We build power units for presses, lifts and small loaders that run two oil circuits at different pressures. Today each circuit has its own pump and drive. We want one high pressure double gear pump, 3,000 a year.

1. One drive shaft, two sections, each with its own suction and pressure connection.
2. At 1,500 rpm, at least 20 l/min from the large section and 9 l/min from the small one.
3. Both circuits at 220 bar continuously and together, with peaks of 250 bar.
4. Our 18.5 kW, 1,500 rpm motor must carry both peaks at once. Loader engines drive the pump at 800 to 2,500 rpm. Rotation is always clockwise, seen on the shaft end.
5. It mounts on our bell housings to SAE J744 A: pilot 82.55 mm, 6.4 mm high; two M10 socket screws 106.4 mm apart. The shaft is straight, 17.46 mm, with a 4.76 x 22.2 mm key, and ends 31.8 mm from the mounting face.
6. Hoses: G3/4 suctions on the left and G1/2 pressure ports on the right, seen on the shaft end, with flat seats 33 and 28 mm across.
7. Mineral oil at -15 to 70 °C from one tank, 0.9 to 1.3 bar absolute at the suctions. No drain hose and no greasing.
8. Room behind the mounting face, before hoses: 255 mm long, 150 mm wide, 130 mm high. At most 7 kg, so that one fitter can hold it in place.
9. Our workshops must be able to change seals and worn parts with ordinary hand tools.
10. Factory cost of 180 euros or less.

The maker should be an established hydraulics shop with turning, milling, grinding, gear cutting, honing, welding, assembly and pressure testing. It should have regular suppliers of castings, forgings, extrusions, pressings, sintered parts, mouldings, heat treatment, plating and standard parts.

# The design

**What the flows and the motor allow**

At 1,500 rpm and 90% volumetric efficiency, 20 and 9 l/min need 14.8 and 6.7 cm³ a turn. The motor gives 118 N m, which at 250 bar and 90% mechanical efficiency drives 26.7 cm³ in all. I choose 16.2 and 7.5 cm³. Both at 250 bar take 25 x 23.7 / (2π x 0.9) = 105 N m, or 16.5 kW at 1,500 rpm. I size every piece for 250 bar.

**Two sections in 255 mm**

Pumps side by side need two bodies 90 wide, 180 against the 150 allowed. One above the other, they are 208 high against 130. In line, two complete pumps joined by standard keyed shafts put two 31.8 stubs, a cover and a flange between the bodies. That is about 106 mm and makes 288 behind the mounting face.

So I build one stack: flange, front body, two plates, rear body and cover, under four long bolts. The plates take only 45 mm between the bodies, and the stack ends 227.5 behind the mounting face. Clockwise rotation with suction on the left puts the drive gears above the driven ones.

**Gears**

Both sections share one tooth form: 12 teeth, module 2.5, centres 32, tips 37.24. Unshifted, 12 teeth at 20° would be undercut, so the profile is shifted by 0.5. The contact ratio is still 1.25. Displacement is 2πb(18.62² - 16² - 7.38²/12), so faces of 29.88 and 13.88 give 16.2 and 7.5 cm³.

The side force on a front gear is about three quarters of 25 x 29.9 x 37.2, or 21 kN. Each 18 x 20 bush then carries 29 MPa. I buy steel-backed bushes lined with bronze and PTFE, because at 800 rpm and 70 °C the oil film will not always part the surfaces.

Gears and shafts are one piece in 20MnCr5, turned, hobbed, case-hardened and ground on the journals and side faces. The input shaft sees 166 MPa of shear on the 14.8 circle left under its keyway. The key's flank carries about 340 MPa, so the hub must be of heat-treated steel.

**Keeping 250 bar from leaking past the gear faces**

Fixed side walls need running clearance. With 0.06 a side and oil of 30 mPa s, each of the four gear faces would leak about 7 l/min, more in all than the section delivers. So the bearing blocks float. Outlet oil behind each block pushes it towards the gears over 964 mm². The oil at the gear face pushes back over an estimated 765 to 920 mm². The closing ratio is 1.05 to 1.26.

A 3-shaped nitrile seal with a moulded PA6 backup strip bounds the zone behind the block. Everything inside the 3 drains to the suction, so bush leakage needs no hose and the shaft seal sees about suction pressure.

Radial tip clearance is 0.03. Bush and block clearances let a gear move about 0.045 towards the suction side, so the tips cut their own track in the bore during run-in.

**Driving the rear section**

One shaft through both gear sets would need four bearing blocks in one line. I split it and join the ends with a splined sleeve, so each set finds its own place. The rear section takes 25 x 7.5 / (2π x 0.9) = 33 N m. A cross-tongue in an 18 shaft, 12 deep like the spline, would press its edges at about 50 MPa; the 20-tooth spline carries about 16. The sleeve is 24 long and floats in two facing pockets 12.5 deep, whose floors hold it endwise.

**Housings under 7 kg**

The housings and blocks weigh about 3.9 kg in aluminium. Iron would bring the pump to about 12 kg. The bodies reach an estimated 190 MPa, which is about the yield of cast A356-T6, so they are 7075-T6, near 500. One solid extrusion is sawn to 74 and 58, then bored, grooved and tapped. The 20 suction throat carries the front section's 40 l/min at 2.1 m/s at 2,500 rpm.

Flange, plates, cover and blocks are gravity die cast in A356, heat treated to T6 before machining. Pressure die casting holds gas that blisters in that treatment. Casting asks for 2° of draft. The flange, plates and cover stand 0.3 proud of the bodies at their large end.

The cost aim favours repeats: one extruded section, one plate casting for both plates, and one block used four times.

**Holding the stack shut**

Take the joint as wet out to the middle of its seal. The area is 3,240 less the 2,130 that the block covers, plus the 964 under pressure behind it: 2,074 mm², or 52 kN. Four M10 bolts at 50 N m give about 27 kN each. At -15 °C the aluminium shrinks more than the steel and leaves about 22 kN each, 88 in all. Tightened a quarter short, they still keep 61. At 70 °C each carries about 34 kN, 590 MPa. Class 8.8 yields at 640, so I use 12.9.

Square 2 mm rings in 1.6 deep grooves seal the five joints with 20% squeeze. Dowels set off centre stop a body being fitted with its ports swapped.

**Bought parts**

Bushes, lip seal, circlip, key, dowels, washers and port plugs are bought.

**Building it up**

1. Press the bushes into the blocks, 1 below each face.
2. Fit dowels, ring seals and the first block with its seal and strip to the front body, and set it on the flange.
3. Add the front gears, second block, seal and strip.
4. Add the front plate with its dowels and ring seal, then the sleeve and rear plate.
5. Build the rear section likewise, engaging the spline.
6. Fit the cover, washers and bolts, and tighten crosswise.
7. Slide the lip seal over a sleeve that covers the keyway, then fit the circlip.
8. Fit the key; run in, flush and test; fit the plugs.

**Check against the brief**

1. Two sections driven by one input shaft, each with its own ports: met.
2. Flow: 24.3 and 11.3 l/min before leakage, about 22 and 10 expected; to be tested.
3. 220 bar continuous, 250 peak: sized for 250 on static stress; the fatigue of the bodies, flange, cover and input shaft must be worked out before release, then tested.
4. Motor: 16.5 kW of 18.5 calculated; to be tested. Running from 800 to 2,500 rpm: to be tested. Clockwise: met, and it must never be driven the other way.
5. Mounting: met, with pilot 82.52 x 6.4, slots at 106.4, shaft 17.46 ending at 31.8, key 4.76 x 22.2.
6. Ports: met; the port faces are 57 high and at least 58 long, for seats of 33 and 28.
7. No drain hose or greasing: met. Oil temperature and suction range: to be tested.
8. Room: met, at 227.5 x 130 x 116 of 255 x 150 x 130. Mass: met by calculation, at 5.7 kg of 7.
9. Service: met for seals; four socket screws open the stack, and once the key is out, circlip pliers and a seal hook take out the shaft seal. Met for worn parts: hand tools change them, bushes together with their blocks, but new gears, blocks or bodies must be run in and flushed again. So I also sell the body, gears and blocks of each section as one spare set, run in and flushed together at the factory, which a workshop only has to bolt in; it costs more than the one worn part.
10. Cost: 180 euros isn't shown; the pieces must be priced at 3,000 a year before release. The repeated pieces and single bolt set serve it.

Weak spots:
- The closing ratio is thin at 1.05 and needs proving. First the pressure over the gear face must be worked out; if the ratio then falls below 1, the seal groove must give the outlet oil more area.
- The front bushes run in mixed friction when slow and hot. Their wear at 29 MPa is still to be settled with the bush maker; if it is too fast, bushes and blocks must be longer.
- Untreated castings would be too weak, so each lot is checked for 80 HB.
- The two suctions are linked through the sleeve's room, so both must draw from one tank.
- The pump has no relief valve, and a blocked pressure line would overload it. Its instructions call for one valve in each pressure line of the power unit, ahead of anything that can shut. At 2,500 rpm the valves must pass 40.5 and 18.8 l/min at no more than 250 bar. The buyer has yet to be asked about these valves and the heat-treated hub.

design.py (build123d, millimetres) builds the pieces and their assembly, and ends with product, the parts list, where each made piece names the folder of its shop programs. Its other words: bodies: what moves as one, the first standing still; joins: how the copies of a body hold; joints: a tree, each at 0 in the pose drawn; flexible: thin and springy; couples: gears, screws, belts and cables; order: each copy with the way it comes from, and how far; show: about six seconds of the product at work; stands: false if it is held, hung or bolted down; mounted: what a wall, door or bench holds; part_of: the larger machine; yearly: how many are made in a year; spec: the ratings, loads, sizes and flows of such a product; tolerances: datums, sizes and fits that matter, by piece.

FILE: design.py
"""High pressure double gear pump, group 2, clockwise: 16.2 + 7.5 cm3 a turn, 250 bar, 700 to 3000 rpm."""
import math

from build123d import *

# Housings and blocks are built with z along the pump and x towards the inlet side.

# Gears: the drive gear lies above the middle of the stack, the driven gear below
MODULE, TEETH, SHIFT, PRESSURE_ANGLE, BACKLASH = 2.5, 12, 0.5, 20, 0.1
OFFSET = 16  # half the centre distance
AXES = DRIVE, DRIVEN = (0, OFFSET), (0, -OFFSET)
BORE_D, BORE_WAIST = 37.3, 29
BORE_CHAMFER = 0.2  # leads in the ends of the compensation seals, and is no more than they can fill
TIP_D = BORE_D - 0.06  # the tips cut their track at the inlet on the run-in stand; the pump is flushed after it
BUSH_ID, BUSH_OD, BUSH_L = 18, 20, 20  # ISO 3547 wrapped bush
BUSH_GROOVE_R, BUSH_GROOVE_DEPTH = 4, 0.4  # oil groove along its joint
BUSH_SEAT, BUSH_LEAD = BUSH_OD - 0.01, 0.8  # 0.01 closer again once tinned, to grip in aluminium at 80 C
JOURNAL_D, JOURNAL_L, JOURNAL_FILLET, CHAMFER = BUSH_ID - 0.05, 21.5, 0.8, 0.5
CENTRE_D, CENTRE_ANGLE = 3, 60  # centre holes for grinding

# Input shaft: 11/16 in straight, with a 3/16 x 7/8 in key in an open P9 keyway; 115 N m in a heat-treated steel hub
SHAFT_D, SHAFT_OUT, SHAFT_L, SHAFT_CHAMFER = 17.46, 31.8, 23.9, 1  # the SAE J744 shoulder stops the hub before the pilot
KEY_W, KEYWAY_W, KEY_L, KEY_DEPTH, KEY_START, KEY_ANGLE = 4.76, 4.73, 22.2, 2.7, 1, 55
KEYWAY_FILLET, KEY_CHAMFER = 0.2, 0.25

# Involute spline and coupling
SPLINE_MODULE, SPLINE_TEETH, SPLINE_PLAY = 0.8, 20, 0.12
SPLINE_ANGLE = 25
SPLINE_D, SPLINE_L, NECK_D, NECK_L = 17.6, 12, 13.9, 10.5
COUPLING_D, COUPLING_L, COUPLING_BORE, COUPLING_ROOT = 25, 24, 15, 17.9

# Outline of the stack
BOLT_PITCH, LOBE_R = 62, 10.5
CROWN_TOP, CROWN_R, CREASE_R = 52, 48, 3
BOLTS = [(x * BOLT_PITCH / 2, y * BOLT_PITCH / 2) for x, y in ((1, 1), (-1, 1), (-1, -1), (1, -1))]
DRAFT, PROUD = 2, 0.3  # castings stand a little proud of the bodies at their parting line
BOLT_D, BOLT_L, BOLT_HOLE, BOLT_THREAD_PITCH = 10, 215, 11, 1.5  # two diameters deep in the flange
BOLT_THREAD_L, BOLT_POINT = 32, 1
HEAD_D, HEAD_H, HEAD_CHAMFER, HEAD_FILLET, SOCKET_AF, SOCKET_DEPTH = 16, 10, 1, 0.4, 8, 5.5  # ISO 4762
WASHER_OD, WASHER_ID, WASHER_T = 20, 10.5, 2  # ISO 7089
DOWELS = [(13, 43.5), (13, -43.5)]  # off centre, so that a body can't be fitted with its ports swapped
PLATE_DOWELS = [(-7, 45), (-7, -45)]  # between the two plates, where no turned body's dowels fall
DOWEL_D, DOWEL_L, DOWEL_DRILL, DOWEL_REAMED, DOWEL_DRILLED = 6, 16, 5.8, 9, 10
DOWEL_PRESS, DOWEL_SLIP = 5.98, 6.05  # each dowel is tight in one piece and slides in the other
DRILL_POINT = 140

# Bodies
FRONT_L, REAR_L = 74, 58
PAD_W, PAD_H, PAD_FILLET = 90, 57, 1
RING_R, RING_W, RING_GROOVE_W, RING_GROOVE_DEPTH = 23.5, 2, 3, 1.6  # square body seal
# The taps go two pitches past the 14.5 and 16.5 of full thread that the ports need
OUTLET = dict(side=-1, d=20.96, pitch=1.814, core=19, thread=18.5, drilled=21.5, throat=15, rim=26)  # ISO 228 G1/2
INLET = dict(side=1, d=26.44, pitch=1.814, core=24.5, thread=20.5, drilled=23.5, throat=20, rim=32)  # ISO 228 G3/4
PLUG_RIM_T = 1.5
PLUG_L, PLUG_WALL, PLUG_RIB_T, PLUG_GRIP = 9, 1.2, 0.4, 0.04

# Bearing blocks
BLOCK_D, BLOCK_L, BLOCK_WAIST_R, END_PLAY = BORE_D - 0.04, 22, 6.5, 0.12
RELIEF_W, RELIEF_R, RELIEF_LAND, DRAIN_W, RECESS_DEPTH = 8, 2, 6.5, 6, 1.5
OIL_SLOT_X, OIL_SLOT_L = RELIEF_LAND / 2 + RELIEF_R, 20  # from the inlet relief into both bushes
FEED_CHAMFER, FEED_END = 0.8, 45  # leads outlet oil round the teeth, up to this angle from the inlet side
# Outlet oil closes a block over 964 mm2, up to the groove's inner wall, and opens it over 765 to 920 mm2
SEAL_R, SEAL_WAIST_R, SEAL_KNEE_R, SEAL_WRAP = 14, 2.5, 3, 85  # middle of the 3-shaped groove
SEAL_GROOVE_W, SEAL_GROOVE_DEPTH, SEAL_GROOVE_FILLET = 4, 1.8, 0.2
SEAL_W, SEAL_H, SEAL_FOOT_H, SEAL_END, BACKUP_W, BACKUP_H = 2.7, 2.3, 1.12, 0.2, 1.4, 1  # L section
FRONT_FACE, REAR_FACE = (length - 2 * BLOCK_L - END_PLAY for length in (FRONT_L, REAR_L))

# Mounting flange: SAE J744 A, two bolts
PILOT_D, PILOT_H, PILOT_CHAMFER, SLOT_PITCH, SLOT_W = 82.52, 6.4, 0.8, 106.4, 11.2
OVAL_W, OVAL_R, OVAL_T, OVAL_SLOPE, EAR_R = 130, 47.5, 11, 33, 10
FLANGE_L, CHIN_SETBACK = 22.5, 1.5
SPOT_D, SPOT_DEPTH = 21, 1  # seats for the washers of M10 or 3/8 in socket screws
DISH_D, DISH_DEPTH = 71, 2.5
POCKET_OD, POCKET_ID, POCKET_FILLET, BOLT_RIB_W, RIB_W = 69, 42, 3, 15, 6
POCKET_FLOOR, CAST_FILLET = 4, 2
LIP_SEAL_OD, LIP_SEAL_W, LIP_SEAL_AT, LIP_SEAL_FLOOR, SHAFT_HOLE = 30, 7, 0.2, 7.5, 19  # ISO 6194
CLIP_GROOVE_D, CLIP_GROOVE_W, CLIP_T = 31.4, 1.3, 1.2  # DIN 472
TAP_DRILL, TAPPED, TAP_DRILLED = 8.5, 23, 25.3  # flat-bottomed

# Plates and cover
PLATE_T, PLATE_CHAMFER = 22.5, 0.8
COUPLING_POCKET_D, COUPLING_POCKET_DEPTH = 28, 12.5
COVER_T, SEAT_T, SEAT_R, COVER_FILLET = 19.5, 16, 12, 1
SEAT_FILLET = 1.5

# Places along the pump, from the mounting face
MIDDLE_Z = CROWN_TOP + PROUD
FRONT_X = FLANGE_L + FRONT_L / 2
JOINT_X = FLANGE_L + FRONT_L + PLATE_T
REAR_X = JOINT_X + PLATE_T + REAR_L / 2
COVER_X = REAR_X + REAR_L / 2
SHAFT_END = -FRONT_X - SHAFT_OUT  # from the middle of the front drive gear
KEY_AT = SHAFT_END + KEY_START  # its square end

ON_BASE = (Align.CENTER, Align.CENTER, Align.MIN)


def polar(r, degrees):
    return r * math.cos(math.radians(degrees)), r * math.sin(math.radians(degrees))


def turned(points, rounds=(), radius=0):
    """A solid of revolution about z through (r, z) points; the corners in rounds get a radius."""
    with BuildPart() as part:
        with BuildSketch(Plane.XZ) as section:
            with BuildLine():
                Polyline(*points, close=True)
            make_face()
            if rounds:
                fillet([section.vertices().sort_by_distance(corner)[0] for corner in rounds], radius)
        revolve(axis=Axis.Z)
    return part.part


def point_length(d, angle=DRILL_POINT):
    return d / 2 / math.tan(math.radians(angle / 2))


def dowel_hole(d):
    """A reamed hole down from z = 0, with the drilled hole and its point below."""
    return turned([(0, 0), (d / 2, 0), (d / 2, -DOWEL_REAMED), (DOWEL_DRILL / 2, -DOWEL_REAMED),
                   (DOWEL_DRILL / 2, -DOWEL_DRILLED), (0, -DOWEL_DRILLED - point_length(DOWEL_DRILL))])


def outline(grow=0):
    """The section that all housings share: four bolt lobes, flat sides, a crown above and below."""
    with BuildSketch() as sketch:
        with Locations((0, CROWN_TOP - CROWN_R), (0, CROWN_R - CROWN_TOP)):
            Circle(CROWN_R + grow)
        Rectangle(BOLT_PITCH, 4 * CROWN_TOP, mode=Mode.INTERSECT)
        with GridLocations(BOLT_PITCH, 0, 2, 1):
            SlotCenterToCenter(BOLT_PITCH, 2 * (LOBE_R + grow), rotation=90)
        fillet([v for v in sketch.vertices() if abs(v.X) < BOLT_PITCH / 2], CREASE_R - grow)
    return sketch.sketch


def body_section(pad_w=PAD_W):
    with BuildSketch() as sketch:
        add(outline())
        Rectangle(pad_w, PAD_H)
        fillet([v for v in sketch.vertices() if abs(v.Y) < PAD_H / 2 + 1 and abs(v.X) < PAD_W / 2 - 1], PAD_FILLET)
    return sketch.sketch


def gear_chamber(d=BORE_D):
    with BuildSketch() as sketch:
        with Locations(*AXES):
            Circle(d / 2)
        Rectangle(BORE_WAIST, 2 * OFFSET)
    return sketch.sketch


def ring(width):
    """The oval of a body seal or of its groove."""
    with BuildSketch() as sketch:
        SlotCenterToCenter(2 * OFFSET, 2 * RING_R + width, rotation=90)
        SlotCenterToCenter(2 * OFFSET, 2 * RING_R - width, rotation=90, mode=Mode.SUBTRACT)
    return sketch.sketch


def port_hole(port):
    core, throat = port["core"], port["throat"]
    return turned([(0, 0), (port["d"] / 2, 0), (port["d"] / 2, -port["thread"]), (core / 2, -port["thread"]),
                   (core / 2, -port["drilled"]), (throat / 2, -port["drilled"] - point_length(core - throat)),
                   (throat / 2, -PAD_W / 2), (0, -PAD_W / 2)])


def make_body(length):
    ends = [Plane.XY.offset(length / 2), Plane.XY.rotated((180, 0, 0)).offset(length / 2)]
    with BuildPart() as body:
        extrude(body_section(), length / 2, both=True)
        extrude(gear_chamber(), length / 2, both=True, mode=Mode.SUBTRACT)
        chamfer([e for f in body.faces().filter_by(Plane.XY) for e in f.inner_wires()[0].edges()], BORE_CHAMFER)
        with Locations(*BOLTS):
            Hole(BOLT_HOLE / 2)
        with BuildSketch(*ends):
            add(ring(RING_GROOVE_W))
        extrude(amount=-RING_GROOVE_DEPTH, mode=Mode.SUBTRACT)
        with Locations(*ends), Locations(*DOWELS):
            add(dowel_hole(DOWEL_PRESS), mode=Mode.SUBTRACT)
        for port in (INLET, OUTLET):
            with Locations(Location((port["side"] * PAD_W / 2, 0, 0), (0, port["side"] * 90, 0))):
                add(port_hole(port), mode=Mode.SUBTRACT)
    return body.part


def make_front_body():
    return make_body(FRONT_L)


def make_rear_body():
    return make_body(REAR_L)


def oval():
    x, y = polar(OVAL_R, 90 - OVAL_SLOPE)
    ear = y - (OVAL_W / 2 - x) * math.tan(math.radians(OVAL_SLOPE))
    with BuildSketch() as sketch:
        with BuildLine():
            for s in (1, -1):
                ThreePointArc((x, s * y), (0, s * OVAL_R), (-x, s * y))
                FilletPolyline((s * x, y), (s * OVAL_W / 2, ear), (s * OVAL_W / 2, -ear), (s * x, -y), radius=EAR_R)
        make_face()
    return sketch.sketch


def pilot_pockets():
    """Three cored pockets round the seal's hub; the two upper ribs carry the blind bolt threads."""
    to_bolt = math.degrees(math.atan2(BOLT_PITCH / 2 - OFFSET, BOLT_PITCH / 2))
    with BuildPart() as pockets:
        with BuildSketch(Plane.XY.offset(-2 * PILOT_H)) as mouths:
            Circle(POCKET_OD / 2)
            Circle(POCKET_ID / 2, mode=Mode.SUBTRACT)
            for angle, width in ((to_bolt, BOLT_RIB_W), (180 - to_bolt, BOLT_RIB_W), (270, RIB_W)):
                Rectangle(POCKET_OD, width, rotation=angle, align=(Align.MIN, Align.CENTER), mode=Mode.SUBTRACT)
            fillet(mouths.edges().filter_by(GeomType.LINE).vertices(), POCKET_FILLET)
        extrude(amount=2 * PILOT_H + POCKET_FLOOR, taper=DRAFT)
        fillet(pockets.edges().group_by(Axis.Z)[-1], CAST_FILLET)
    return pockets.part


def flange_casting(stock=0):
    """The flange as cast, about the shaft; the die parts at the back of the oval."""
    parting = Plane.XY.offset(OVAL_T)
    plate, neck = parting * oval().face(), parting * Pos(0, -OFFSET) * outline(PROUD).face()
    with BuildPart() as casting:
        Cylinder(OVAL_W, OVAL_T, align=ON_BASE)  # the neck's root fillet, trimmed to the oval
        extrude(neck, 3 * CAST_FILLET, taper=DRAFT)
        fillet(casting.faces().filter_by(Plane.XY).sort_by(Axis.Z)[1].inner_wires()[0].edges(), CAST_FILLET)
        extrude(plate, 2 * CAST_FILLET, taper=DRAFT, mode=Mode.INTERSECT)
        extrude(neck, FLANGE_L - OVAL_T + stock, taper=DRAFT)
        extrude(-plate, OVAL_T + stock, taper=DRAFT)
        extrude(-neck, OVAL_T - CHIN_SETBACK, taper=DRAFT)
        with BuildSketch(Plane.XY.offset(-stock)):
            Circle(PILOT_D / 2 + stock)
        extrude(amount=-PILOT_H, taper=DRAFT if stock else 0)
        add(pilot_pockets(), mode=Mode.SUBTRACT)
    return casting.part


def seal_bore():
    """The turned inside of the pilot as (r, z): dish, lead-in, seal seat, floor."""
    r, dish = LIP_SEAL_OD / 2, DISH_DEPTH - PILOT_H
    return [(DISH_D / 2 + DISH_DEPTH, -PILOT_H), (DISH_D / 2, dish), (r + 0.4, dish), (r, dish + 1),
            (r, LIP_SEAL_FLOOR), (SHAFT_HOLE / 2, LIP_SEAL_FLOOR)]


def make_mounting_flange():
    with BuildPart() as flange:
        add(flange_casting())
        chamfer(flange.faces().sort_by(Axis.Z)[0].outer_wire().edges(), PILOT_CHAMFER)
        add(turned([(0, -PILOT_H), *seal_bore(), (SHAFT_HOLE / 2, FLANGE_L), (0, FLANGE_L)]), mode=Mode.SUBTRACT)
        with Locations((0, 0, LIP_SEAL_AT - CLIP_GROOVE_W)):
            Cylinder(CLIP_GROOVE_D / 2, CLIP_GROOVE_W, align=ON_BASE, mode=Mode.SUBTRACT)
        with BuildSketch():
            with GridLocations(SLOT_PITCH + 2 * EAR_R, 0, 2, 1):
                SlotCenterToCenter(2 * EAR_R, SLOT_W)
        extrude(amount=OVAL_T, mode=Mode.SUBTRACT)
        with Locations((0, 0, OVAL_T - SPOT_DEPTH)), GridLocations(SLOT_PITCH, 0, 2, 1):
            Cylinder(SPOT_D / 2, OVAL_T, align=ON_BASE, mode=Mode.SUBTRACT)
        with Locations((0, -OFFSET, FLANGE_L)):
            with Locations(*BOLTS[:2]):
                CounterBoreHole(TAP_DRILL / 2, BOLT_D / 2, TAPPED, TAP_DRILLED)
            with Locations(*BOLTS[2:]):
                Hole(BOLT_D / 2, FLANGE_L - CHIN_SETBACK)
            with Locations(*DOWELS):
                add(dowel_hole(DOWEL_SLIP), mode=Mode.SUBTRACT)
    return flange.part


def plate_casting(stock=0):
    """A plate as cast: z = 0 lies on its body, and it tapers towards the other plate."""
    with BuildPart() as casting:
        with BuildSketch(Plane.XY.offset(-stock)):
            add(outline(PROUD + stock * math.tan(math.radians(DRAFT))))
        extrude(amount=PLATE_T + 2 * stock, taper=DRAFT)
    return casting.part


def make_plate(shaft, joint_dowel):
    with BuildPart() as plate:
        add(plate_casting())
        chamfer(plate.edges().group_by(Axis.Z)[-1], PLATE_CHAMFER)
        with Locations((*shaft, PLATE_T)):
            CounterBoreHole(SHAFT_HOLE / 2, COUPLING_POCKET_D / 2, COUPLING_POCKET_DEPTH)
        with Locations(*BOLTS):
            Hole(BOLT_HOLE / 2)
        with Locations(*DOWELS):
            Hole(DOWEL_SLIP / 2)
        with Locations((0, 0, PLATE_T)), Locations(*PLATE_DOWELS):
            add(dowel_hole(joint_dowel), mode=Mode.SUBTRACT)
    return plate.part


def make_front_plate():
    with BuildPart() as plate:
        add(make_plate(DRIVE, DOWEL_PRESS))
        with BuildSketch(Plane.XY.offset(PLATE_T)):
            add(ring(RING_GROOVE_W))
        extrude(amount=-RING_GROOVE_DEPTH, mode=Mode.SUBTRACT)
    return plate.part


def make_rear_plate():
    return make_plate(DRIVEN, DOWEL_SLIP)  # it stands end for end


def cover_casting(stock=0):
    with BuildPart() as casting:
        with BuildSketch(Plane.XY.offset(-stock)):
            add(outline(PROUD + stock * math.tan(math.radians(DRAFT))))
        extrude(amount=COVER_T + stock, taper=DRAFT)
        fillet(casting.edges().group_by(Axis.Z)[-1], COVER_FILLET)
    return casting.part


def make_rear_cover():
    with BuildPart() as seats:  # one for each bolt, open to the corner
        with BuildSketch(Plane.XY.offset(SEAT_T)):
            with GridLocations(BOLT_PITCH + 2 * SEAT_R, BOLT_PITCH + 2 * SEAT_R, 2, 2):
                RectangleRounded(4 * SEAT_R, 4 * SEAT_R, SEAT_R)
        extrude(amount=COVER_T)
        fillet(seats.edges().group_by(Axis.Z)[0], SEAT_FILLET)
    with BuildPart() as cover:
        add(cover_casting())
        add(seats.part, mode=Mode.SUBTRACT)
        with Locations(*BOLTS):
            Hole(BOLT_HOLE / 2)
        with Locations(Rot(180, 0, 0)), Locations(*DOWELS):
            add(dowel_hole(DOWEL_SLIP), mode=Mode.SUBTRACT)
    return cover.part


def toothed(module, teeth, angle, tip_d, shift=0, backlash=0):
    """The section of an involute gear or spline."""
    alpha, pitch_r, step = math.radians(angle), module * teeth / 2, 360 / teeth
    base_r, root_r = pitch_r * math.cos(alpha), pitch_r - (1.25 - shift) * module
    thickness = module * (math.pi / 2 + 2 * shift * math.tan(alpha)) - backlash
    half = thickness / 2 / pitch_r + math.tan(alpha) - alpha
    first = math.tan(alpha) - (1 - shift) * module / math.sin(alpha) / base_r
    last = math.sqrt((tip_d / 2 / base_r) ** 2 - 1)
    rolls = [first + (last - first) * k / 6 for k in range(7)]
    flank = [(base_r * math.hypot(1, t), math.degrees(half - t + math.atan(t))) for t in rolls]
    foot = flank[0][1] + 0.6 * (step / 2 - flank[0][1])  # where the root fillet ends
    with BuildSketch() as sketch:
        with BuildLine():
            for at in (k * step for k in range(teeth)):
                rising = Spline(*[polar(r, at - a) for r, a in flank])
                falling = Spline(*[polar(r, at + a) for r, a in reversed(flank)])
                ThreePointArc(rising @ 1, polar(tip_d / 2, at), falling @ 0)
                TangentArc(polar(root_r, at - foot), rising @ 0, tangent=polar(1, at - foot + 90))
                TangentArc(polar(root_r, at + foot), falling @ 1, tangent=polar(1, at + foot - 90))
                CenterArc((0, 0), root_r, at + foot, step - 2 * foot)
        make_face()
    return sketch.sketch


def shaft_end(kind, face):
    """One end of a gear's shaft as (r, distance from the gear's middle): plain, splined or keyed."""
    r, end = JOURNAL_D / 2, face / 2 + JOURNAL_L
    if kind == "keyed":
        nose, tip = SHAFT_D / 2, -SHAFT_END
        return [(r, face / 2), (r, tip - SHAFT_L - 1), (nose, tip - SHAFT_L), (nose, tip - SHAFT_CHAMFER),
                (nose - SHAFT_CHAMFER, tip)]
    if kind == "splined":
        neck, spline, start = NECK_D / 2, SPLINE_D / 2, end + NECK_L
        return [(r, face / 2), (r, end - CHAMFER), (r - CHAMFER, end), (neck, end), (neck, start - spline + neck),
                (spline, start), (spline, start + SPLINE_L - CHAMFER), (spline - CHAMFER, start + SPLINE_L)]
    return [(r, face / 2), (r, end - CHAMFER), (r - CHAMFER, end)]


def make_gear(face, front, rear):
    """A gear in one piece with its shaft, z = 0 in the middle of the teeth."""
    profile, rounds = [], []
    for way, kind in ((-1, front), (1, rear)):
        end = shaft_end(kind, face)
        tip = end[-1][1]
        half = [(TIP_D / 2, face / 2), *end, (CENTRE_D / 2, tip), (0, tip - point_length(CENTRE_D, CENTRE_ANGLE))]
        profile += [(r, way * z) for r, z in half[::way]]
        rounds += [(r, way * z) for r, z in ([end[0], end[3]] if kind == "splined" else [end[0]])]
    with BuildPart() as gear:
        add(turned(profile, rounds, JOURNAL_FILLET))
        with BuildSketch():
            Circle(TIP_D)
            add(toothed(MODULE, TEETH, PRESSURE_ANGLE, BORE_D + 0.2, SHIFT, BACKLASH), mode=Mode.SUBTRACT)
        extrude(amount=face, both=True, mode=Mode.SUBTRACT)
        for way, kind in ((-1, front), (1, rear)):
            if kind == "splined":
                with BuildSketch(Plane.XY.offset(way * (face / 2 + JOURNAL_L + NECK_L / 2))):
                    Circle(SPLINE_D)
                    add(toothed(SPLINE_MODULE, SPLINE_TEETH, SPLINE_ANGLE, SPLINE_D + 0.1, backlash=SPLINE_PLAY),
                        mode=Mode.SUBTRACT)
                extrude(amount=way * (NECK_L + SPLINE_L), mode=Mode.SUBTRACT)
    return gear.part


KEY_SEAT = Plane((SHAFT_D / 2 - KEY_DEPTH, 0, KEY_AT), x_dir=(0, 0, 1), z_dir=(1, 0, 0))


def make_front_drive_gear():
    with BuildPart() as keyway:
        with BuildSketch(KEY_SEAT):
            SlotOverall(2 * KEY_L, KEYWAY_W)
        extrude(amount=KEY_W)
        fillet(keyway.edges().group_by(Axis.X)[0], KEYWAY_FILLET)
    with BuildPart() as gear:
        add(make_gear(FRONT_FACE, "keyed", "splined"))
        add(keyway.part, mode=Mode.SUBTRACT)
    return gear.part


def make_front_driven_gear():
    return make_gear(FRONT_FACE, "plain", "plain")


def make_rear_drive_gear():
    return make_gear(REAR_FACE, "splined", "plain")


def make_rear_driven_gear():
    return make_gear(REAR_FACE, "plain", "plain")


def coupling_spline():
    with BuildSketch() as sketch:
        add(toothed(SPLINE_MODULE, SPLINE_TEETH, SPLINE_ANGLE, COUPLING_ROOT))
        Circle(COUPLING_BORE / 2)
    return sketch.sketch


def make_coupling():
    with BuildPart() as coupling:
        Cylinder(COUPLING_D / 2, COUPLING_L)
        Hole(COUPLING_BORE / 2)
        chamfer(coupling.edges().filter_by(GeomType.CIRCLE), CHAMFER)
        extrude(coupling_spline(), COUPLING_L, both=True, mode=Mode.SUBTRACT)
    return coupling.part


def block_section(grow=0):
    with BuildSketch() as sketch:
        with Locations(*AXES):
            Circle(BLOCK_D / 2 + grow)
        fillet([v for v in sketch.vertices() if abs(v.Y) < 1], BLOCK_WAIST_R - grow)
    return sketch.sketch


def seal_line(out, leg=6):
    """The 3 round both bushes, open to the inlet; out moves it towards the high-pressure side."""
    reach = SEAL_R + SEAL_WAIST_R
    swing = math.degrees(math.asin(OFFSET / reach))
    with BuildLine() as line:
        nose = (SEAL_WAIST_R - out - polar(reach, swing)[0], 0)
        waist = JernArc(nose, (0, 1), SEAL_WAIST_R - out, swing)
        bow = JernArc(waist @ 1, waist % 1, SEAL_R + out, -(swing + 90 + SEAL_WRAP))
        knee = JernArc(bow @ 1, bow % 1, SEAL_KNEE_R - out, 90)
        Line(knee @ 1, knee @ 1 + (knee % 1) * leg)
        mirror(about=Plane.XZ)
    return line.wire()


def seal_band(start, width, past=0):
    """A band of the 3-shaped groove, from start outside its low-pressure wall, cut off at or past the block's rim."""
    walls = [seal_line(start - SEAL_GROOVE_W / 2 + out) for out in (0, width)]
    with BuildSketch() as band:
        with BuildLine():
            add(walls)
            for end in (walls[0] @ 0, walls[0] @ 1):
                Line(end, walls[1].vertices().sort_by_distance(end)[0])
        make_face()
        add(block_section(past), mode=Mode.INTERSECT)
    return band.sketch


IN_GROOVE = Pos(0, 0, BLOCK_L - SEAL_GROOVE_DEPTH)


def make_bearing_block():
    """z = 0 faces the gears; the back carries the seal."""
    with BuildPart() as groove:
        extrude(seal_band(0, SEAL_GROOVE_W, past=1), SEAL_GROOVE_DEPTH, dir=(0, 0, 1))
        fillet(groove.edges().group_by(Axis.Z)[0], SEAL_GROOVE_FILLET)
    with BuildPart() as block:
        extrude(block_section(), BLOCK_L, dir=(0, 0, 1))
        chamfer(block.edges().group_by(Axis.Z)[0], FEED_CHAMFER)  # it also leads the block into the bore
        with BuildSketch():  # the rim stays sharp at the inlet, where two teeth seal
            x, y = polar(BLOCK_D, FEED_END)
            Polygon(DRIVE, DRIVEN, (x, -OFFSET - y), (x, OFFSET + y), align=None)
            add(block_section(), mode=Mode.INTERSECT)
        extrude(amount=FEED_CHAMFER)
        with Locations(*AXES):
            Hole(BUSH_SEAT / 2)
        chamfer([e for w in block.faces().sort_by(Axis.Z)[0].inner_wires() for e in w.edges()], BUSH_LEAD)
        with BuildSketch():  # reliefs for the oil trapped in the mesh
            with GridLocations(RELIEF_LAND + BORE_WAIST, 0, 2, 1):
                RectangleRounded(BORE_WAIST, RELIEF_W, RELIEF_R)
            with Locations((OIL_SLOT_X, 0)):  # the opening teeth draw inlet oil through the bushes
                SlotCenterToCenter(OIL_SLOT_L, 2 * RELIEF_R, rotation=90)
        extrude(amount=RECESS_DEPTH, mode=Mode.SUBTRACT)
        with BuildSketch(Plane.XY.offset(BLOCK_L)):  # channels between the bushes and the inlet
            for axis in AXES:
                SlotCenterPoint((Vector(axis) + (OFFSET, 0)) / 2, axis, DRAIN_W)
        extrude(amount=-RECESS_DEPTH, mode=Mode.SUBTRACT)
        add(IN_GROOVE * groove.part, mode=Mode.SUBTRACT)
    return block.part


def make_compensation_seal():
    """Its foot lies under the backup strip and holds that on the cover, wherever the block floats."""
    with BuildPart() as seal:  # drawn free: the cover squeezes it by a fifth, and its ends press on the bore
        extrude(seal_band(0, SEAL_W, SEAL_END), SEAL_FOOT_H, dir=(0, 0, 1))
        extrude(seal_band(BACKUP_W, SEAL_W - BACKUP_W, SEAL_END), SEAL_H, dir=(0, 0, 1))
    return seal.part


def make_backup_strip():
    with BuildPart() as strip:
        extrude(seal_band(0, BACKUP_W), BACKUP_H, dir=(0, 0, 1))
    return strip.part


def make_body_seal():
    with BuildPart() as seal:  # drawn free: the joint squeezes it by a fifth
        extrude(ring(RING_W), RING_W)
    return seal.part


def make_tie_bolt():
    with BuildPart() as bolt:
        Cylinder(HEAD_D / 2, HEAD_H, align=ON_BASE)
        Cylinder(BOLT_D / 2, BOLT_L, align=(Align.CENTER, Align.CENTER, Align.MAX))
        fillet(bolt.edges().filter_by_position(Axis.Z, 0, 0).sort_by(SortBy.RADIUS)[0], HEAD_FILLET)
        chamfer(bolt.edges().sort_by(Axis.Z)[-1], HEAD_CHAMFER)
        chamfer(bolt.edges().sort_by(Axis.Z)[0], BOLT_POINT)
        with BuildSketch(Plane.XY.offset(HEAD_H)):
            RegularPolygon(SOCKET_AF / 2, 6, major_radius=False)
        extrude(amount=-SOCKET_DEPTH, mode=Mode.SUBTRACT)
    return bolt.part


# Bought parts
def make_plug(port):
    """A push-in cup. Two thin ribs catch in the port's thread; the rim, on z = 0, is bevelled for a fingernail."""
    rim, core = port["rim"] / 2, port["core"] / 2
    cup, taper = core - PLUG_WALL, PLUG_L * math.tan(math.radians(DRAFT))
    lip = [(rim, PLUG_RIM_T), (cup, PLUG_RIM_T), (cup - taper, PLUG_WALL - PLUG_L)]
    with BuildPart() as plug:
        add(turned([(0, -PLUG_L), (core - taper, -PLUG_L), (core, 0), (rim - PLUG_RIM_T, 0), (rim, PLUG_RIM_T / 2),
                    *lip, (0, PLUG_WALL - PLUG_L)], lip, PLUG_WALL / 2))
        with BuildSketch(*[Plane.XY.offset(-turns * port["pitch"]) for turns in (1, 3)]):
            Circle((port["d"] + PLUG_GRIP) / 2)
            Circle(core - PLUG_WALL / 2, mode=Mode.SUBTRACT)
        extrude(amount=-PLUG_RIB_T)
    return plug.part


def make_outlet_plug():
    return make_plug(OUTLET)


def make_inlet_plug():
    return make_plug(INLET)


def make_bush():
    with BuildPart() as bush:
        Cylinder(BUSH_OD / 2, BUSH_L, align=ON_BASE)
        chamfer(bush.edges().filter_by(GeomType.CIRCLE), 0.6, 0.6 * math.tan(math.radians(20)),
                reference=bush.faces().filter_by(GeomType.CYLINDER)[0])
        Hole(BUSH_ID / 2)
        chamfer(bush.edges().filter_by(GeomType.CIRCLE).group_by(SortBy.RADIUS)[0], 0.2)
        with Locations((0, -BUSH_OD / 2, 0)):
            Box(0.26, BUSH_OD, 3 * BUSH_L, mode=Mode.SUBTRACT)  # the joint, fitted away from the load
        with Locations((0, BUSH_GROOVE_R - BUSH_GROOVE_DEPTH - BUSH_ID / 2)):
            Hole(BUSH_GROOVE_R)
    return bush.part


def make_shaft_seal():
    """The dust lip lies on z = 0; the short pressure lip is drawn as it sits on the shaft."""
    r, room = JOURNAL_D / 2, (LIP_SEAL_OD - JOURNAL_D) / 2
    section = [(0.93, 0), (1, 0.1), (1, 0.9), (0.93, 1), (0.72, 1), (0.72, 0.35), (0.45, 0.35), (0.45, 0.7),
               (0.2, 0.7), (0, 0.56), (0, 0.52), (0.16, 0.28), (0.16, 0.18), (0.01, 0.05), (0.01, 0)]
    return turned([(r + a * room, b * LIP_SEAL_W) for a, b in section])


def make_circlip():
    r, width, lug, gap, eye = CLIP_GROOVE_D / 2, 3, 4.8, 5.5, 2
    reach = r - lug + eye
    turn = math.degrees(math.asin((gap / 2 + eye) / reach))
    with BuildPart() as clip:
        with BuildSketch() as flat:
            Circle(r + width)
            with Locations((0, -0.2 * width)):
                Circle(r - 0.8 * width, mode=Mode.SUBTRACT)
            with Locations(Rot(0, 0, turn)), Locations((-gap / 4, -r)):
                Rectangle(2 * eye + gap / 2, 2 * lug)
            mirror(about=Plane.YZ)
            Circle(r, mode=Mode.INTERSECT)
            Rectangle(gap, 2 * r, align=(Align.CENTER, Align.MAX), mode=Mode.SUBTRACT)
            fillet(flat.vertices(), 0.2 * width)
            with Locations(polar(reach, turn - 90), polar(reach, -turn - 90)):
                Circle(eye / 2, mode=Mode.SUBTRACT)
        extrude(amount=CLIP_T)
    return clip.part


def make_key():
    with BuildPart() as key:
        with BuildSketch():
            SlotOverall(2 * KEY_L, KEY_W)
        extrude(amount=KEY_W)
        chamfer(key.faces().filter_by(Plane.XY).edges(), KEY_CHAMFER)
        split(bisect_by=Plane.YZ)
    return key.part


def make_dowel():
    r, lead = DOWEL_D / 2, 1.2
    return turned([(0, 0), (r - lead * math.tan(math.radians(15)), 0), (r, lead), (r, DOWEL_L), (0, DOWEL_L)],
                  [(r, DOWEL_L)], 0.08 * DOWEL_D)


def make_washer():
    with BuildPart() as washer:
        Cylinder(WASHER_OD / 2, WASHER_T, align=ON_BASE)
        Hole(WASHER_ID / 2)
    return washer.part


def at(x, spot=(0, 0), way=1, turn=0):
    """A place in the stack: x from the mounting face, spot from its middle; way -1 turns the piece end for end."""
    return Plane((x, spot[0], MIDDLE_Z + spot[1]), x_dir=(0, 1, 0), z_dir=(way, 0, 0)).location * Rot(0, 0, turn)


def on_port(x, port):
    return Location((x, port["side"] * PAD_W / 2, MIDDLE_Z), (-90 * port["side"], 0, 0))


DRIVEN_TURN = 180 / TEETH - KEY_ANGLE
JOINTS = [(FLANGE_L, -1), (JOINT_X - PLATE_T, 1), (JOINT_X, 1), (JOINT_X + PLATE_T, -1), (COVER_X, 1)]
BLOCKS = [at(x + way * (length / 2 - BLOCK_L), way=way)
          for x, length in ((FRONT_X, FRONT_L), (REAR_X, REAR_L)) for way in (-1, 1)]

if __name__ == "__main__":
    block, bush, seal, strip = make_bearing_block(), make_bush(), make_compensation_seal(), make_backup_strip()
    body_seal, dowel, bolt, washer = make_body_seal(), make_dowel(), make_tie_bolt(), make_washer()
    outlet_plug, inlet_plug = make_outlet_plug(), make_inlet_plug()
    assembly = Compound(children=[
        at(0, DRIVE) * make_mounting_flange(),  # Mounting flange-1
        at(FRONT_X) * make_front_body(),  # Front body-1
        at(JOINT_X - PLATE_T) * make_front_plate(),  # Front plate-1
        at(JOINT_X + PLATE_T, way=-1) * make_rear_plate(),  # Rear plate-1
        at(REAR_X) * make_rear_body(),  # Rear body-1
        at(COVER_X) * make_rear_cover(),  # Rear cover-1
        at(FRONT_X, DRIVE, turn=KEY_ANGLE) * make_front_drive_gear(),  # Front drive gear-1
        at(FRONT_X, DRIVEN, turn=DRIVEN_TURN) * make_front_driven_gear(),  # Front driven gear-1
        at(REAR_X, DRIVE, turn=KEY_ANGLE) * make_rear_drive_gear(),  # Rear drive gear-1
        at(REAR_X, DRIVEN, turn=DRIVEN_TURN) * make_rear_driven_gear(),  # Rear driven gear-1
        at(JOINT_X, DRIVE, turn=KEY_ANGLE) * make_coupling(),  # Coupling-1
        at(FRONT_X, DRIVE, turn=KEY_ANGLE) * KEY_SEAT.location * make_key(),  # Key-1
        *[place * block for place in BLOCKS],  # Bearing block
        *[place * Pos(*axis, (BLOCK_L - BUSH_L) / 2) * Rot(0, 0, -90) * bush for place in BLOCKS for axis in AXES],  # Bush
        *[place * IN_GROOVE * seal for place in BLOCKS],  # Compensation seal
        *[place * Pos(0, 0, BLOCK_L - BACKUP_H) * strip for place in BLOCKS],  # Backup strip
        *[at(x - way * RING_GROOVE_DEPTH, way=way) * body_seal for x, way in JOINTS],  # Body seal
        *[at(x - way * DOWEL_L / 2, spot, way) * dowel for x, way in JOINTS
          for spot in (PLATE_DOWELS if x == JOINT_X else DOWELS)],  # Dowel
        at(LIP_SEAL_AT, DRIVE) * make_shaft_seal(),  # Shaft seal-1
        at(LIP_SEAL_AT - CLIP_T, DRIVE) * make_circlip(),  # Circlip-1
        *[at(COVER_X + SEAT_T, spot) * washer for spot in BOLTS],  # Washer
        *[at(COVER_X + SEAT_T + WASHER_T, spot) * bolt for spot in BOLTS],  # Tie bolt
        *[on_port(x, OUTLET) * outlet_plug for x in (FRONT_X, REAR_X)],  # Outlet plug
        *[on_port(x, INLET) * inlet_plug for x in (FRONT_X, REAR_X)],  # Inlet plug
    ])


def copies(name, *numbers):
    return [f"{name}-{n}" for n in numbers]


def put(names, way=1, travel=30):
    return {"put": names, "from": [way, 0, 0], "travel": travel}


def block_steps(n):
    """A stepped mandrel sets the bushes' depth. The block goes into its own end of the body, and gets its seal there."""
    back = -1 if n % 2 else 1
    return [{"group": f"block {n}", "steps": [
        {"put": copies("Bearing block", n)}, put(copies("Bush", 2 * n - 1, 2 * n), -back)]},
        put([f"@block {n}"], back, 60), put(copies("Compensation seal", n), back), put(copies("Backup strip", n), back)]


def housing_steps(name, joints, *inside):
    """A housing gets the dowels and seal of each of its grooved faces, and goes onto the stack."""
    steps = [{"put": [f"{name}-1"]}]
    for n in joints:
        way = JOINTS[n - 1][1]
        steps += [put(copies("Dowel", 2 * n - 1, 2 * n), way), put(copies("Body seal", n), way)]
    return [{"group": name.lower(), "steps": [*steps, *inside]}, put([f"@{name.lower()}"], travel=50)]


def hinge(name, side):
    return {"name": name, "type": "hinge", "on": "housing", "moves": name,
            "at": [0, 0, MIDDLE_Z + side * OFFSET], "axis": [1, 0, 0]}


def pulls_out(name, x, port):
    return {"name": name, "type": "slide", "on": "housing", "moves": name, "at": [x, port["side"] * PAD_W / 2, MIDDLE_Z],
            "axis": [0, port["side"], 0], "range": [0, PLUG_OUT], "loose": True}


def made(name, material, finish, **more):
    return {name: {"folder": name.lower().replace(" ", "_"), "material": material, "finish": finish, **more}}


def dowel_tolerances(places, z):
    return [{"at": [x, y, z], "size": "H7", "position": 0.02} for x, y in places]


def body_tolerances(length):
    return {"datums": [[PAD_W / 2 - 5, 0, length / 2], [0, OFFSET + BORE_D / 2, 0]],
            "features": [{"at": [PAD_W / 2 - 5, 0, -length / 2], "place": 0.035},
                         *[{"at": [0, s * (OFFSET + BORE_D / 2), 0], "size": "H7", "position": 0.03, "ra": 0.8} for s in (1, -1)],
                         *[hole for s in (1, -1) for hole in dowel_tolerances(DOWELS, s * (length - DOWEL_REAMED) / 2)]]}


def gear_tolerances(face):
    side = JOURNAL_D / 2 + 2
    journals = [[JOURNAL_D / 2, 0, s * (face + JOURNAL_L) / 2] for s in (1, -1)]
    return {"datums": [[side, 0, face / 2], journals[0]],
            "features": [{"at": [side, 0, -face / 2], "place": 0.01, "ra": 0.2},
                         {"at": [TIP_D / 2, 0, 0], "size": "h6", "position": 0.01},
                         *[{"at": journal, "size": "h6", "ra": 0.2} for journal in journals]]}


EXTRUDED, GEAR_STEEL = "aluminium 7075-T6", "case-hardening steel 20MnCr5"
CAST = "aluminium A356"
CAST_TEMPER = "T6, bought in before machining: 540 C for 6 h, water quench, 160 C for 6 h; each lot 80 HB or more"
AS_CAST = "#a8a9ab cast aluminium"
PORT_THREADS = [{"male": False, "d": p["d"], "pitch": p["pitch"], "from": [p["side"] * PAD_W / 2, 0, 0],
                 "to": [p["side"] * (PAD_W / 2 - p["thread"]), 0, 0]} for p in (INLET, OUTLET)]
DOWEL_HOSTS = ["Front body-1"] * 4 + ["Front plate-1"] * 2 + ["Rear body-1"] * 4
PLUGS = {f"{end} {kind.lower()} plug": (f"{kind} plug-{n}", x, port)
         for n, end, x in ((1, "front", FRONT_X), (2, "rear", REAR_X)) for kind, port in (("Inlet", INLET), ("Outlet", OUTLET))}
PLUG_OUT = 20  # the shipping plugs are pulled out before the pump runs
MOUTH = PAD_W / 2 - PLUG_L - 3
BAR, TORQUE = 250, 105  # N m with both sections at full pressure

product = {
    "name": "High pressure double gear pump",
    "yearly": 3000,
    "pieces": {
        **made("Mounting flange", CAST, AS_CAST),
        **made("Front body", EXTRUDED, "aluminium", threads=PORT_THREADS),
        **made("Rear body", EXTRUDED, "aluminium", threads=PORT_THREADS),
        **made("Front plate", CAST, AS_CAST),
        **made("Rear plate", CAST, AS_CAST),
        **made("Rear cover", CAST, AS_CAST),
        **made("Front drive gear", GEAR_STEEL, "ground steel"),
        **made("Front driven gear", GEAR_STEEL, "ground steel"),
        **made("Rear drive gear", GEAR_STEEL, "ground steel"),
        **made("Rear driven gear", GEAR_STEEL, "ground steel"),
        **made("Coupling", GEAR_STEEL, "phosphated steel"),
        **made("Bearing block", CAST, "tin-plated aluminium"),
        **made("Compensation seal", "rubber NBR", "black rubber"),
        **made("Backup strip", "PA6", "white plastic"),
        **made("Body seal", "rubber NBR", "black rubber"),
        # class 12.9, 50 N m, with thread lock; headed to length, as a stock 210 grips too little and a 220 bottoms
        **made("Tie bolt", "alloy steel 42CrMo4", "blackened steel", threads=[
            {"male": True, "d": BOLT_D, "pitch": BOLT_THREAD_PITCH, "from": [0, 0, BOLT_THREAD_L - BOLT_L], "to": [0, 0, -BOLT_L]}]),
        **{f"{kind} plug": {"bought": f"ribbed push-in shipping plug for a {size} port", "material": "LDPE",
                            "finish": "#e0281e plastic", "grams": grams}
           for kind, size, grams in (("Outlet", "G1/2", 1.1), ("Inlet", "G3/4", 1.6))},
        "Bush": {"bought": "wrapped gear pump bush 18 x 20 x 20 with oil groove", "finish": "tin-plated steel",
                 "material": "mild steel strip with sintered bronze and PTFE lining", "grams": 8.8},
        "Shaft seal": {"bought": "rotary shaft pressure seal 18 x 30 x 7 with dust lip, type BABSL, nbr, 3 bar at 3000 rpm",
                       "material": "rubber NBR", "finish": "black rubber", "grams": 7},
        "Circlip": {"bought": "bore circlip DIN 472 30 x 1.2, groove 31.4 x 1.3", "material": "spring steel",
                    "finish": "blackened spring steel", "grams": 2, "flexible": True},
        "Key": {"bought": "parallel key 3/16 x 3/16 x 7/8 in, one round end, steel C45, hardened and tempered to 40 HRC",
                "material": "steel C45", "finish": "blackened steel", "grams": 3.8},
        "Dowel": {"bought": "hardened dowel pin 6 m6 x 16, steel, ISO 8734", "material": "hardened steel, 60 HRC",
                  "finish": "ground steel", "grams": 3.55},
        "Washer": {"bought": "ISO7089 M10", "finish": "blackened steel"},  # 300 HV
    },
    # the blocks float endwise by the end play, and the coupling has play on its splines
    "bodies": {"housing": [],
               "shaft": ["Front drive gear-1", "Key-1", "Coupling-1", "Rear drive gear-1"],
               "front idler": ["Front driven gear-1"],
               "rear idler": ["Rear driven gear-1"],
               **{name: [copy] for name, (copy, _, _) in PLUGS.items()}},
    "joins": [*[[f"Bush-{n + 1}", f"Bearing block-{n // 2 + 1}", "press"] for n in range(8)],
              *[[f"Dowel-{n + 1}", host, "press"] for n, host in enumerate(DOWEL_HOSTS)],
              ["Shaft seal-1", "Mounting flange-1", "press"],
              ["Circlip-1", "Mounting flange-1", "snap"],
              ["Key-1", "Front drive gear-1", "press"]],  # a tight transition fit; in use the hub keeps it in
    # the gears turn both ways, but may be driven only the positive way, clockwise seen on the shaft
    "joints": [hinge("shaft", 1), hinge("front idler", -1), hinge("rear idler", -1),
               *[pulls_out(name, x, port) for name, (_, x, port) in PLUGS.items()]],
    "couples": [{"follows": f"{end.lower()} idler", "drive": "shaft", "ratio": -1,
                 "between": [f"{end} driven gear-1", f"{end} drive gear-1"]} for end in ("Front", "Rear")],
    "order": [{"put": ["Mounting flange-1"]},
              *housing_steps("Front body", [1, 2], *block_steps(1)),
              put(["Front drive gear-1"], travel=150), put(["Front driven gear-1"], travel=120), *block_steps(2),
              *housing_steps("Front plate", [3]), put(["Coupling-1"]), put(["Rear plate-1"]),
              *housing_steps("Rear body", [4, 5], *block_steps(3)),
              put(["Rear drive gear-1"], travel=100), put(["Rear driven gear-1"], travel=100), *block_steps(4),
              put(["Rear cover-1"]), put(copies("Washer", 1, 2, 3, 4)), put(copies("Tie bolt", 1, 2, 3, 4), travel=230),
              put(["Shaft seal-1"], -1, 45), put(["Circlip-1"], -1, 45),  # the seal rides a sleeve over the keyway
              {"put": ["Key-1"], "from": [0, *polar(1, KEY_ANGLE)], "travel": 15},
              {"put": copies("Outlet plug", 1, 2), "from": [0, -1, 0], "travel": 20},
              {"put": copies("Inlet plug", 1, 2), "from": [0, 1, 0], "travel": 20}],
    "show": [{"move": dict.fromkeys(PLUGS, PLUG_OUT), "seconds": 1.5}, {"move": {"shaft": 1080}, "seconds": 4.5, "steady": True}],
    "stands": False,
    "mounted": ["Mounting flange-1"],
    "part_of": "hydraulic power unit",
    "tolerances": {
        "Front body": body_tolerances(FRONT_L), "Rear body": body_tolerances(REAR_L),
        **{f"{end} {kind} gear": gear_tolerances(face)
           for end, face in (("Front", FRONT_FACE), ("Rear", REAR_FACE)) for kind in ("drive", "driven")},
        "Bearing block": {"datums": [[0, OFFSET + BLOCK_D / 2 - 1, BLOCK_L], [*DRIVE, BLOCK_L / 2]],
                          "features": [{"at": [0, OFFSET + BLOCK_D / 2 - 1, 0], "place": 0.015, "ra": 0.4},
                                       *[{"at": [0, s * (OFFSET + BLOCK_D / 2), BLOCK_L / 2], "size": "h7"} for s in (1, -1)],
                                       *[{"at": [*axis, BLOCK_L / 2], "size": "H7", "position": 0.03} for axis in AXES]]},
        **{f"{end} plate": {"features": dowel_tolerances(DOWELS + PLATE_DOWELS, PLATE_T - DOWEL_REAMED / 2)}
           for end in ("Front", "Rear")},
        "Rear cover": {"features": dowel_tolerances(DOWELS, DOWEL_REAMED / 2)},
        "Mounting flange": {"datums": [[0, -OFFSET, FLANGE_L], [PILOT_D / 2, 0, -PILOT_H / 2]],
                            "features": [{"at": [PILOT_D / 2, 0, -PILOT_H / 2], "size": [-0.02, 0.03]},
                                         {"at": [LIP_SEAL_OD / 2, 0, LIP_SEAL_W / 2], "size": "H8", "position": 0.05, "ra": 1.6},
                                         *dowel_tolerances([(x, y - OFFSET) for x, y in DOWELS], FLANGE_L - DOWEL_REAMED / 2)]}},
    "spec": {
        "size": [259, 130, 116], "grams": 5700, "rpm": 3000, "celsius": [-20, 80],
        "mates": [["Mounting flange-1", "SAE A pump"], ["Front drive gear-1", "keyed shaft 11/16 in"],
                  *[[body, name, [x, port["side"] * PAD_W / 2, MIDDLE_Z], [0, port["side"], 0]]
                    for body, x in (("Front body-1", FRONT_X), ("Rear body-1", REAR_X))
                    for name, port in (("G3/4 port", INLET), ("G1/2 port", OUTLET))]],
        "work": [{"drive": "shaft", "by": "motor", "out": idler, "travel": 360, "rated": TORQUE * 1000}
                 for idler in ("front idler", "rear idler")],
        "loads": [{"joint": "shaft", "newton_metres": TORQUE},
                  {"in": "Front body-1", "bar": BAR}, {"in": "Rear body-1", "bar": BAR}],
        # 48.6 and 22.5 l/min at full speed; the inlets (0.8 to 1.5 bar absolute) are linked
        # through the channels and the coupling, so both draw from one tank;
        # each port is open to its side of the mesh, and the tooth spaces carry the oil across
        "flows": [{"of": "mineral oil", "bar": bar, "in": [x, start, MIDDLE_Z], "out": [x, end, MIDDLE_Z], "bore": port["throat"]}
                  for x in (FRONT_X, REAR_X)
                  for port, bar, start, end in ((INLET, 1.5, MOUTH, BORE_WAIST / 2), (OUTLET, BAR, -BORE_WAIST / 2, -MOUTH))],
    },
}
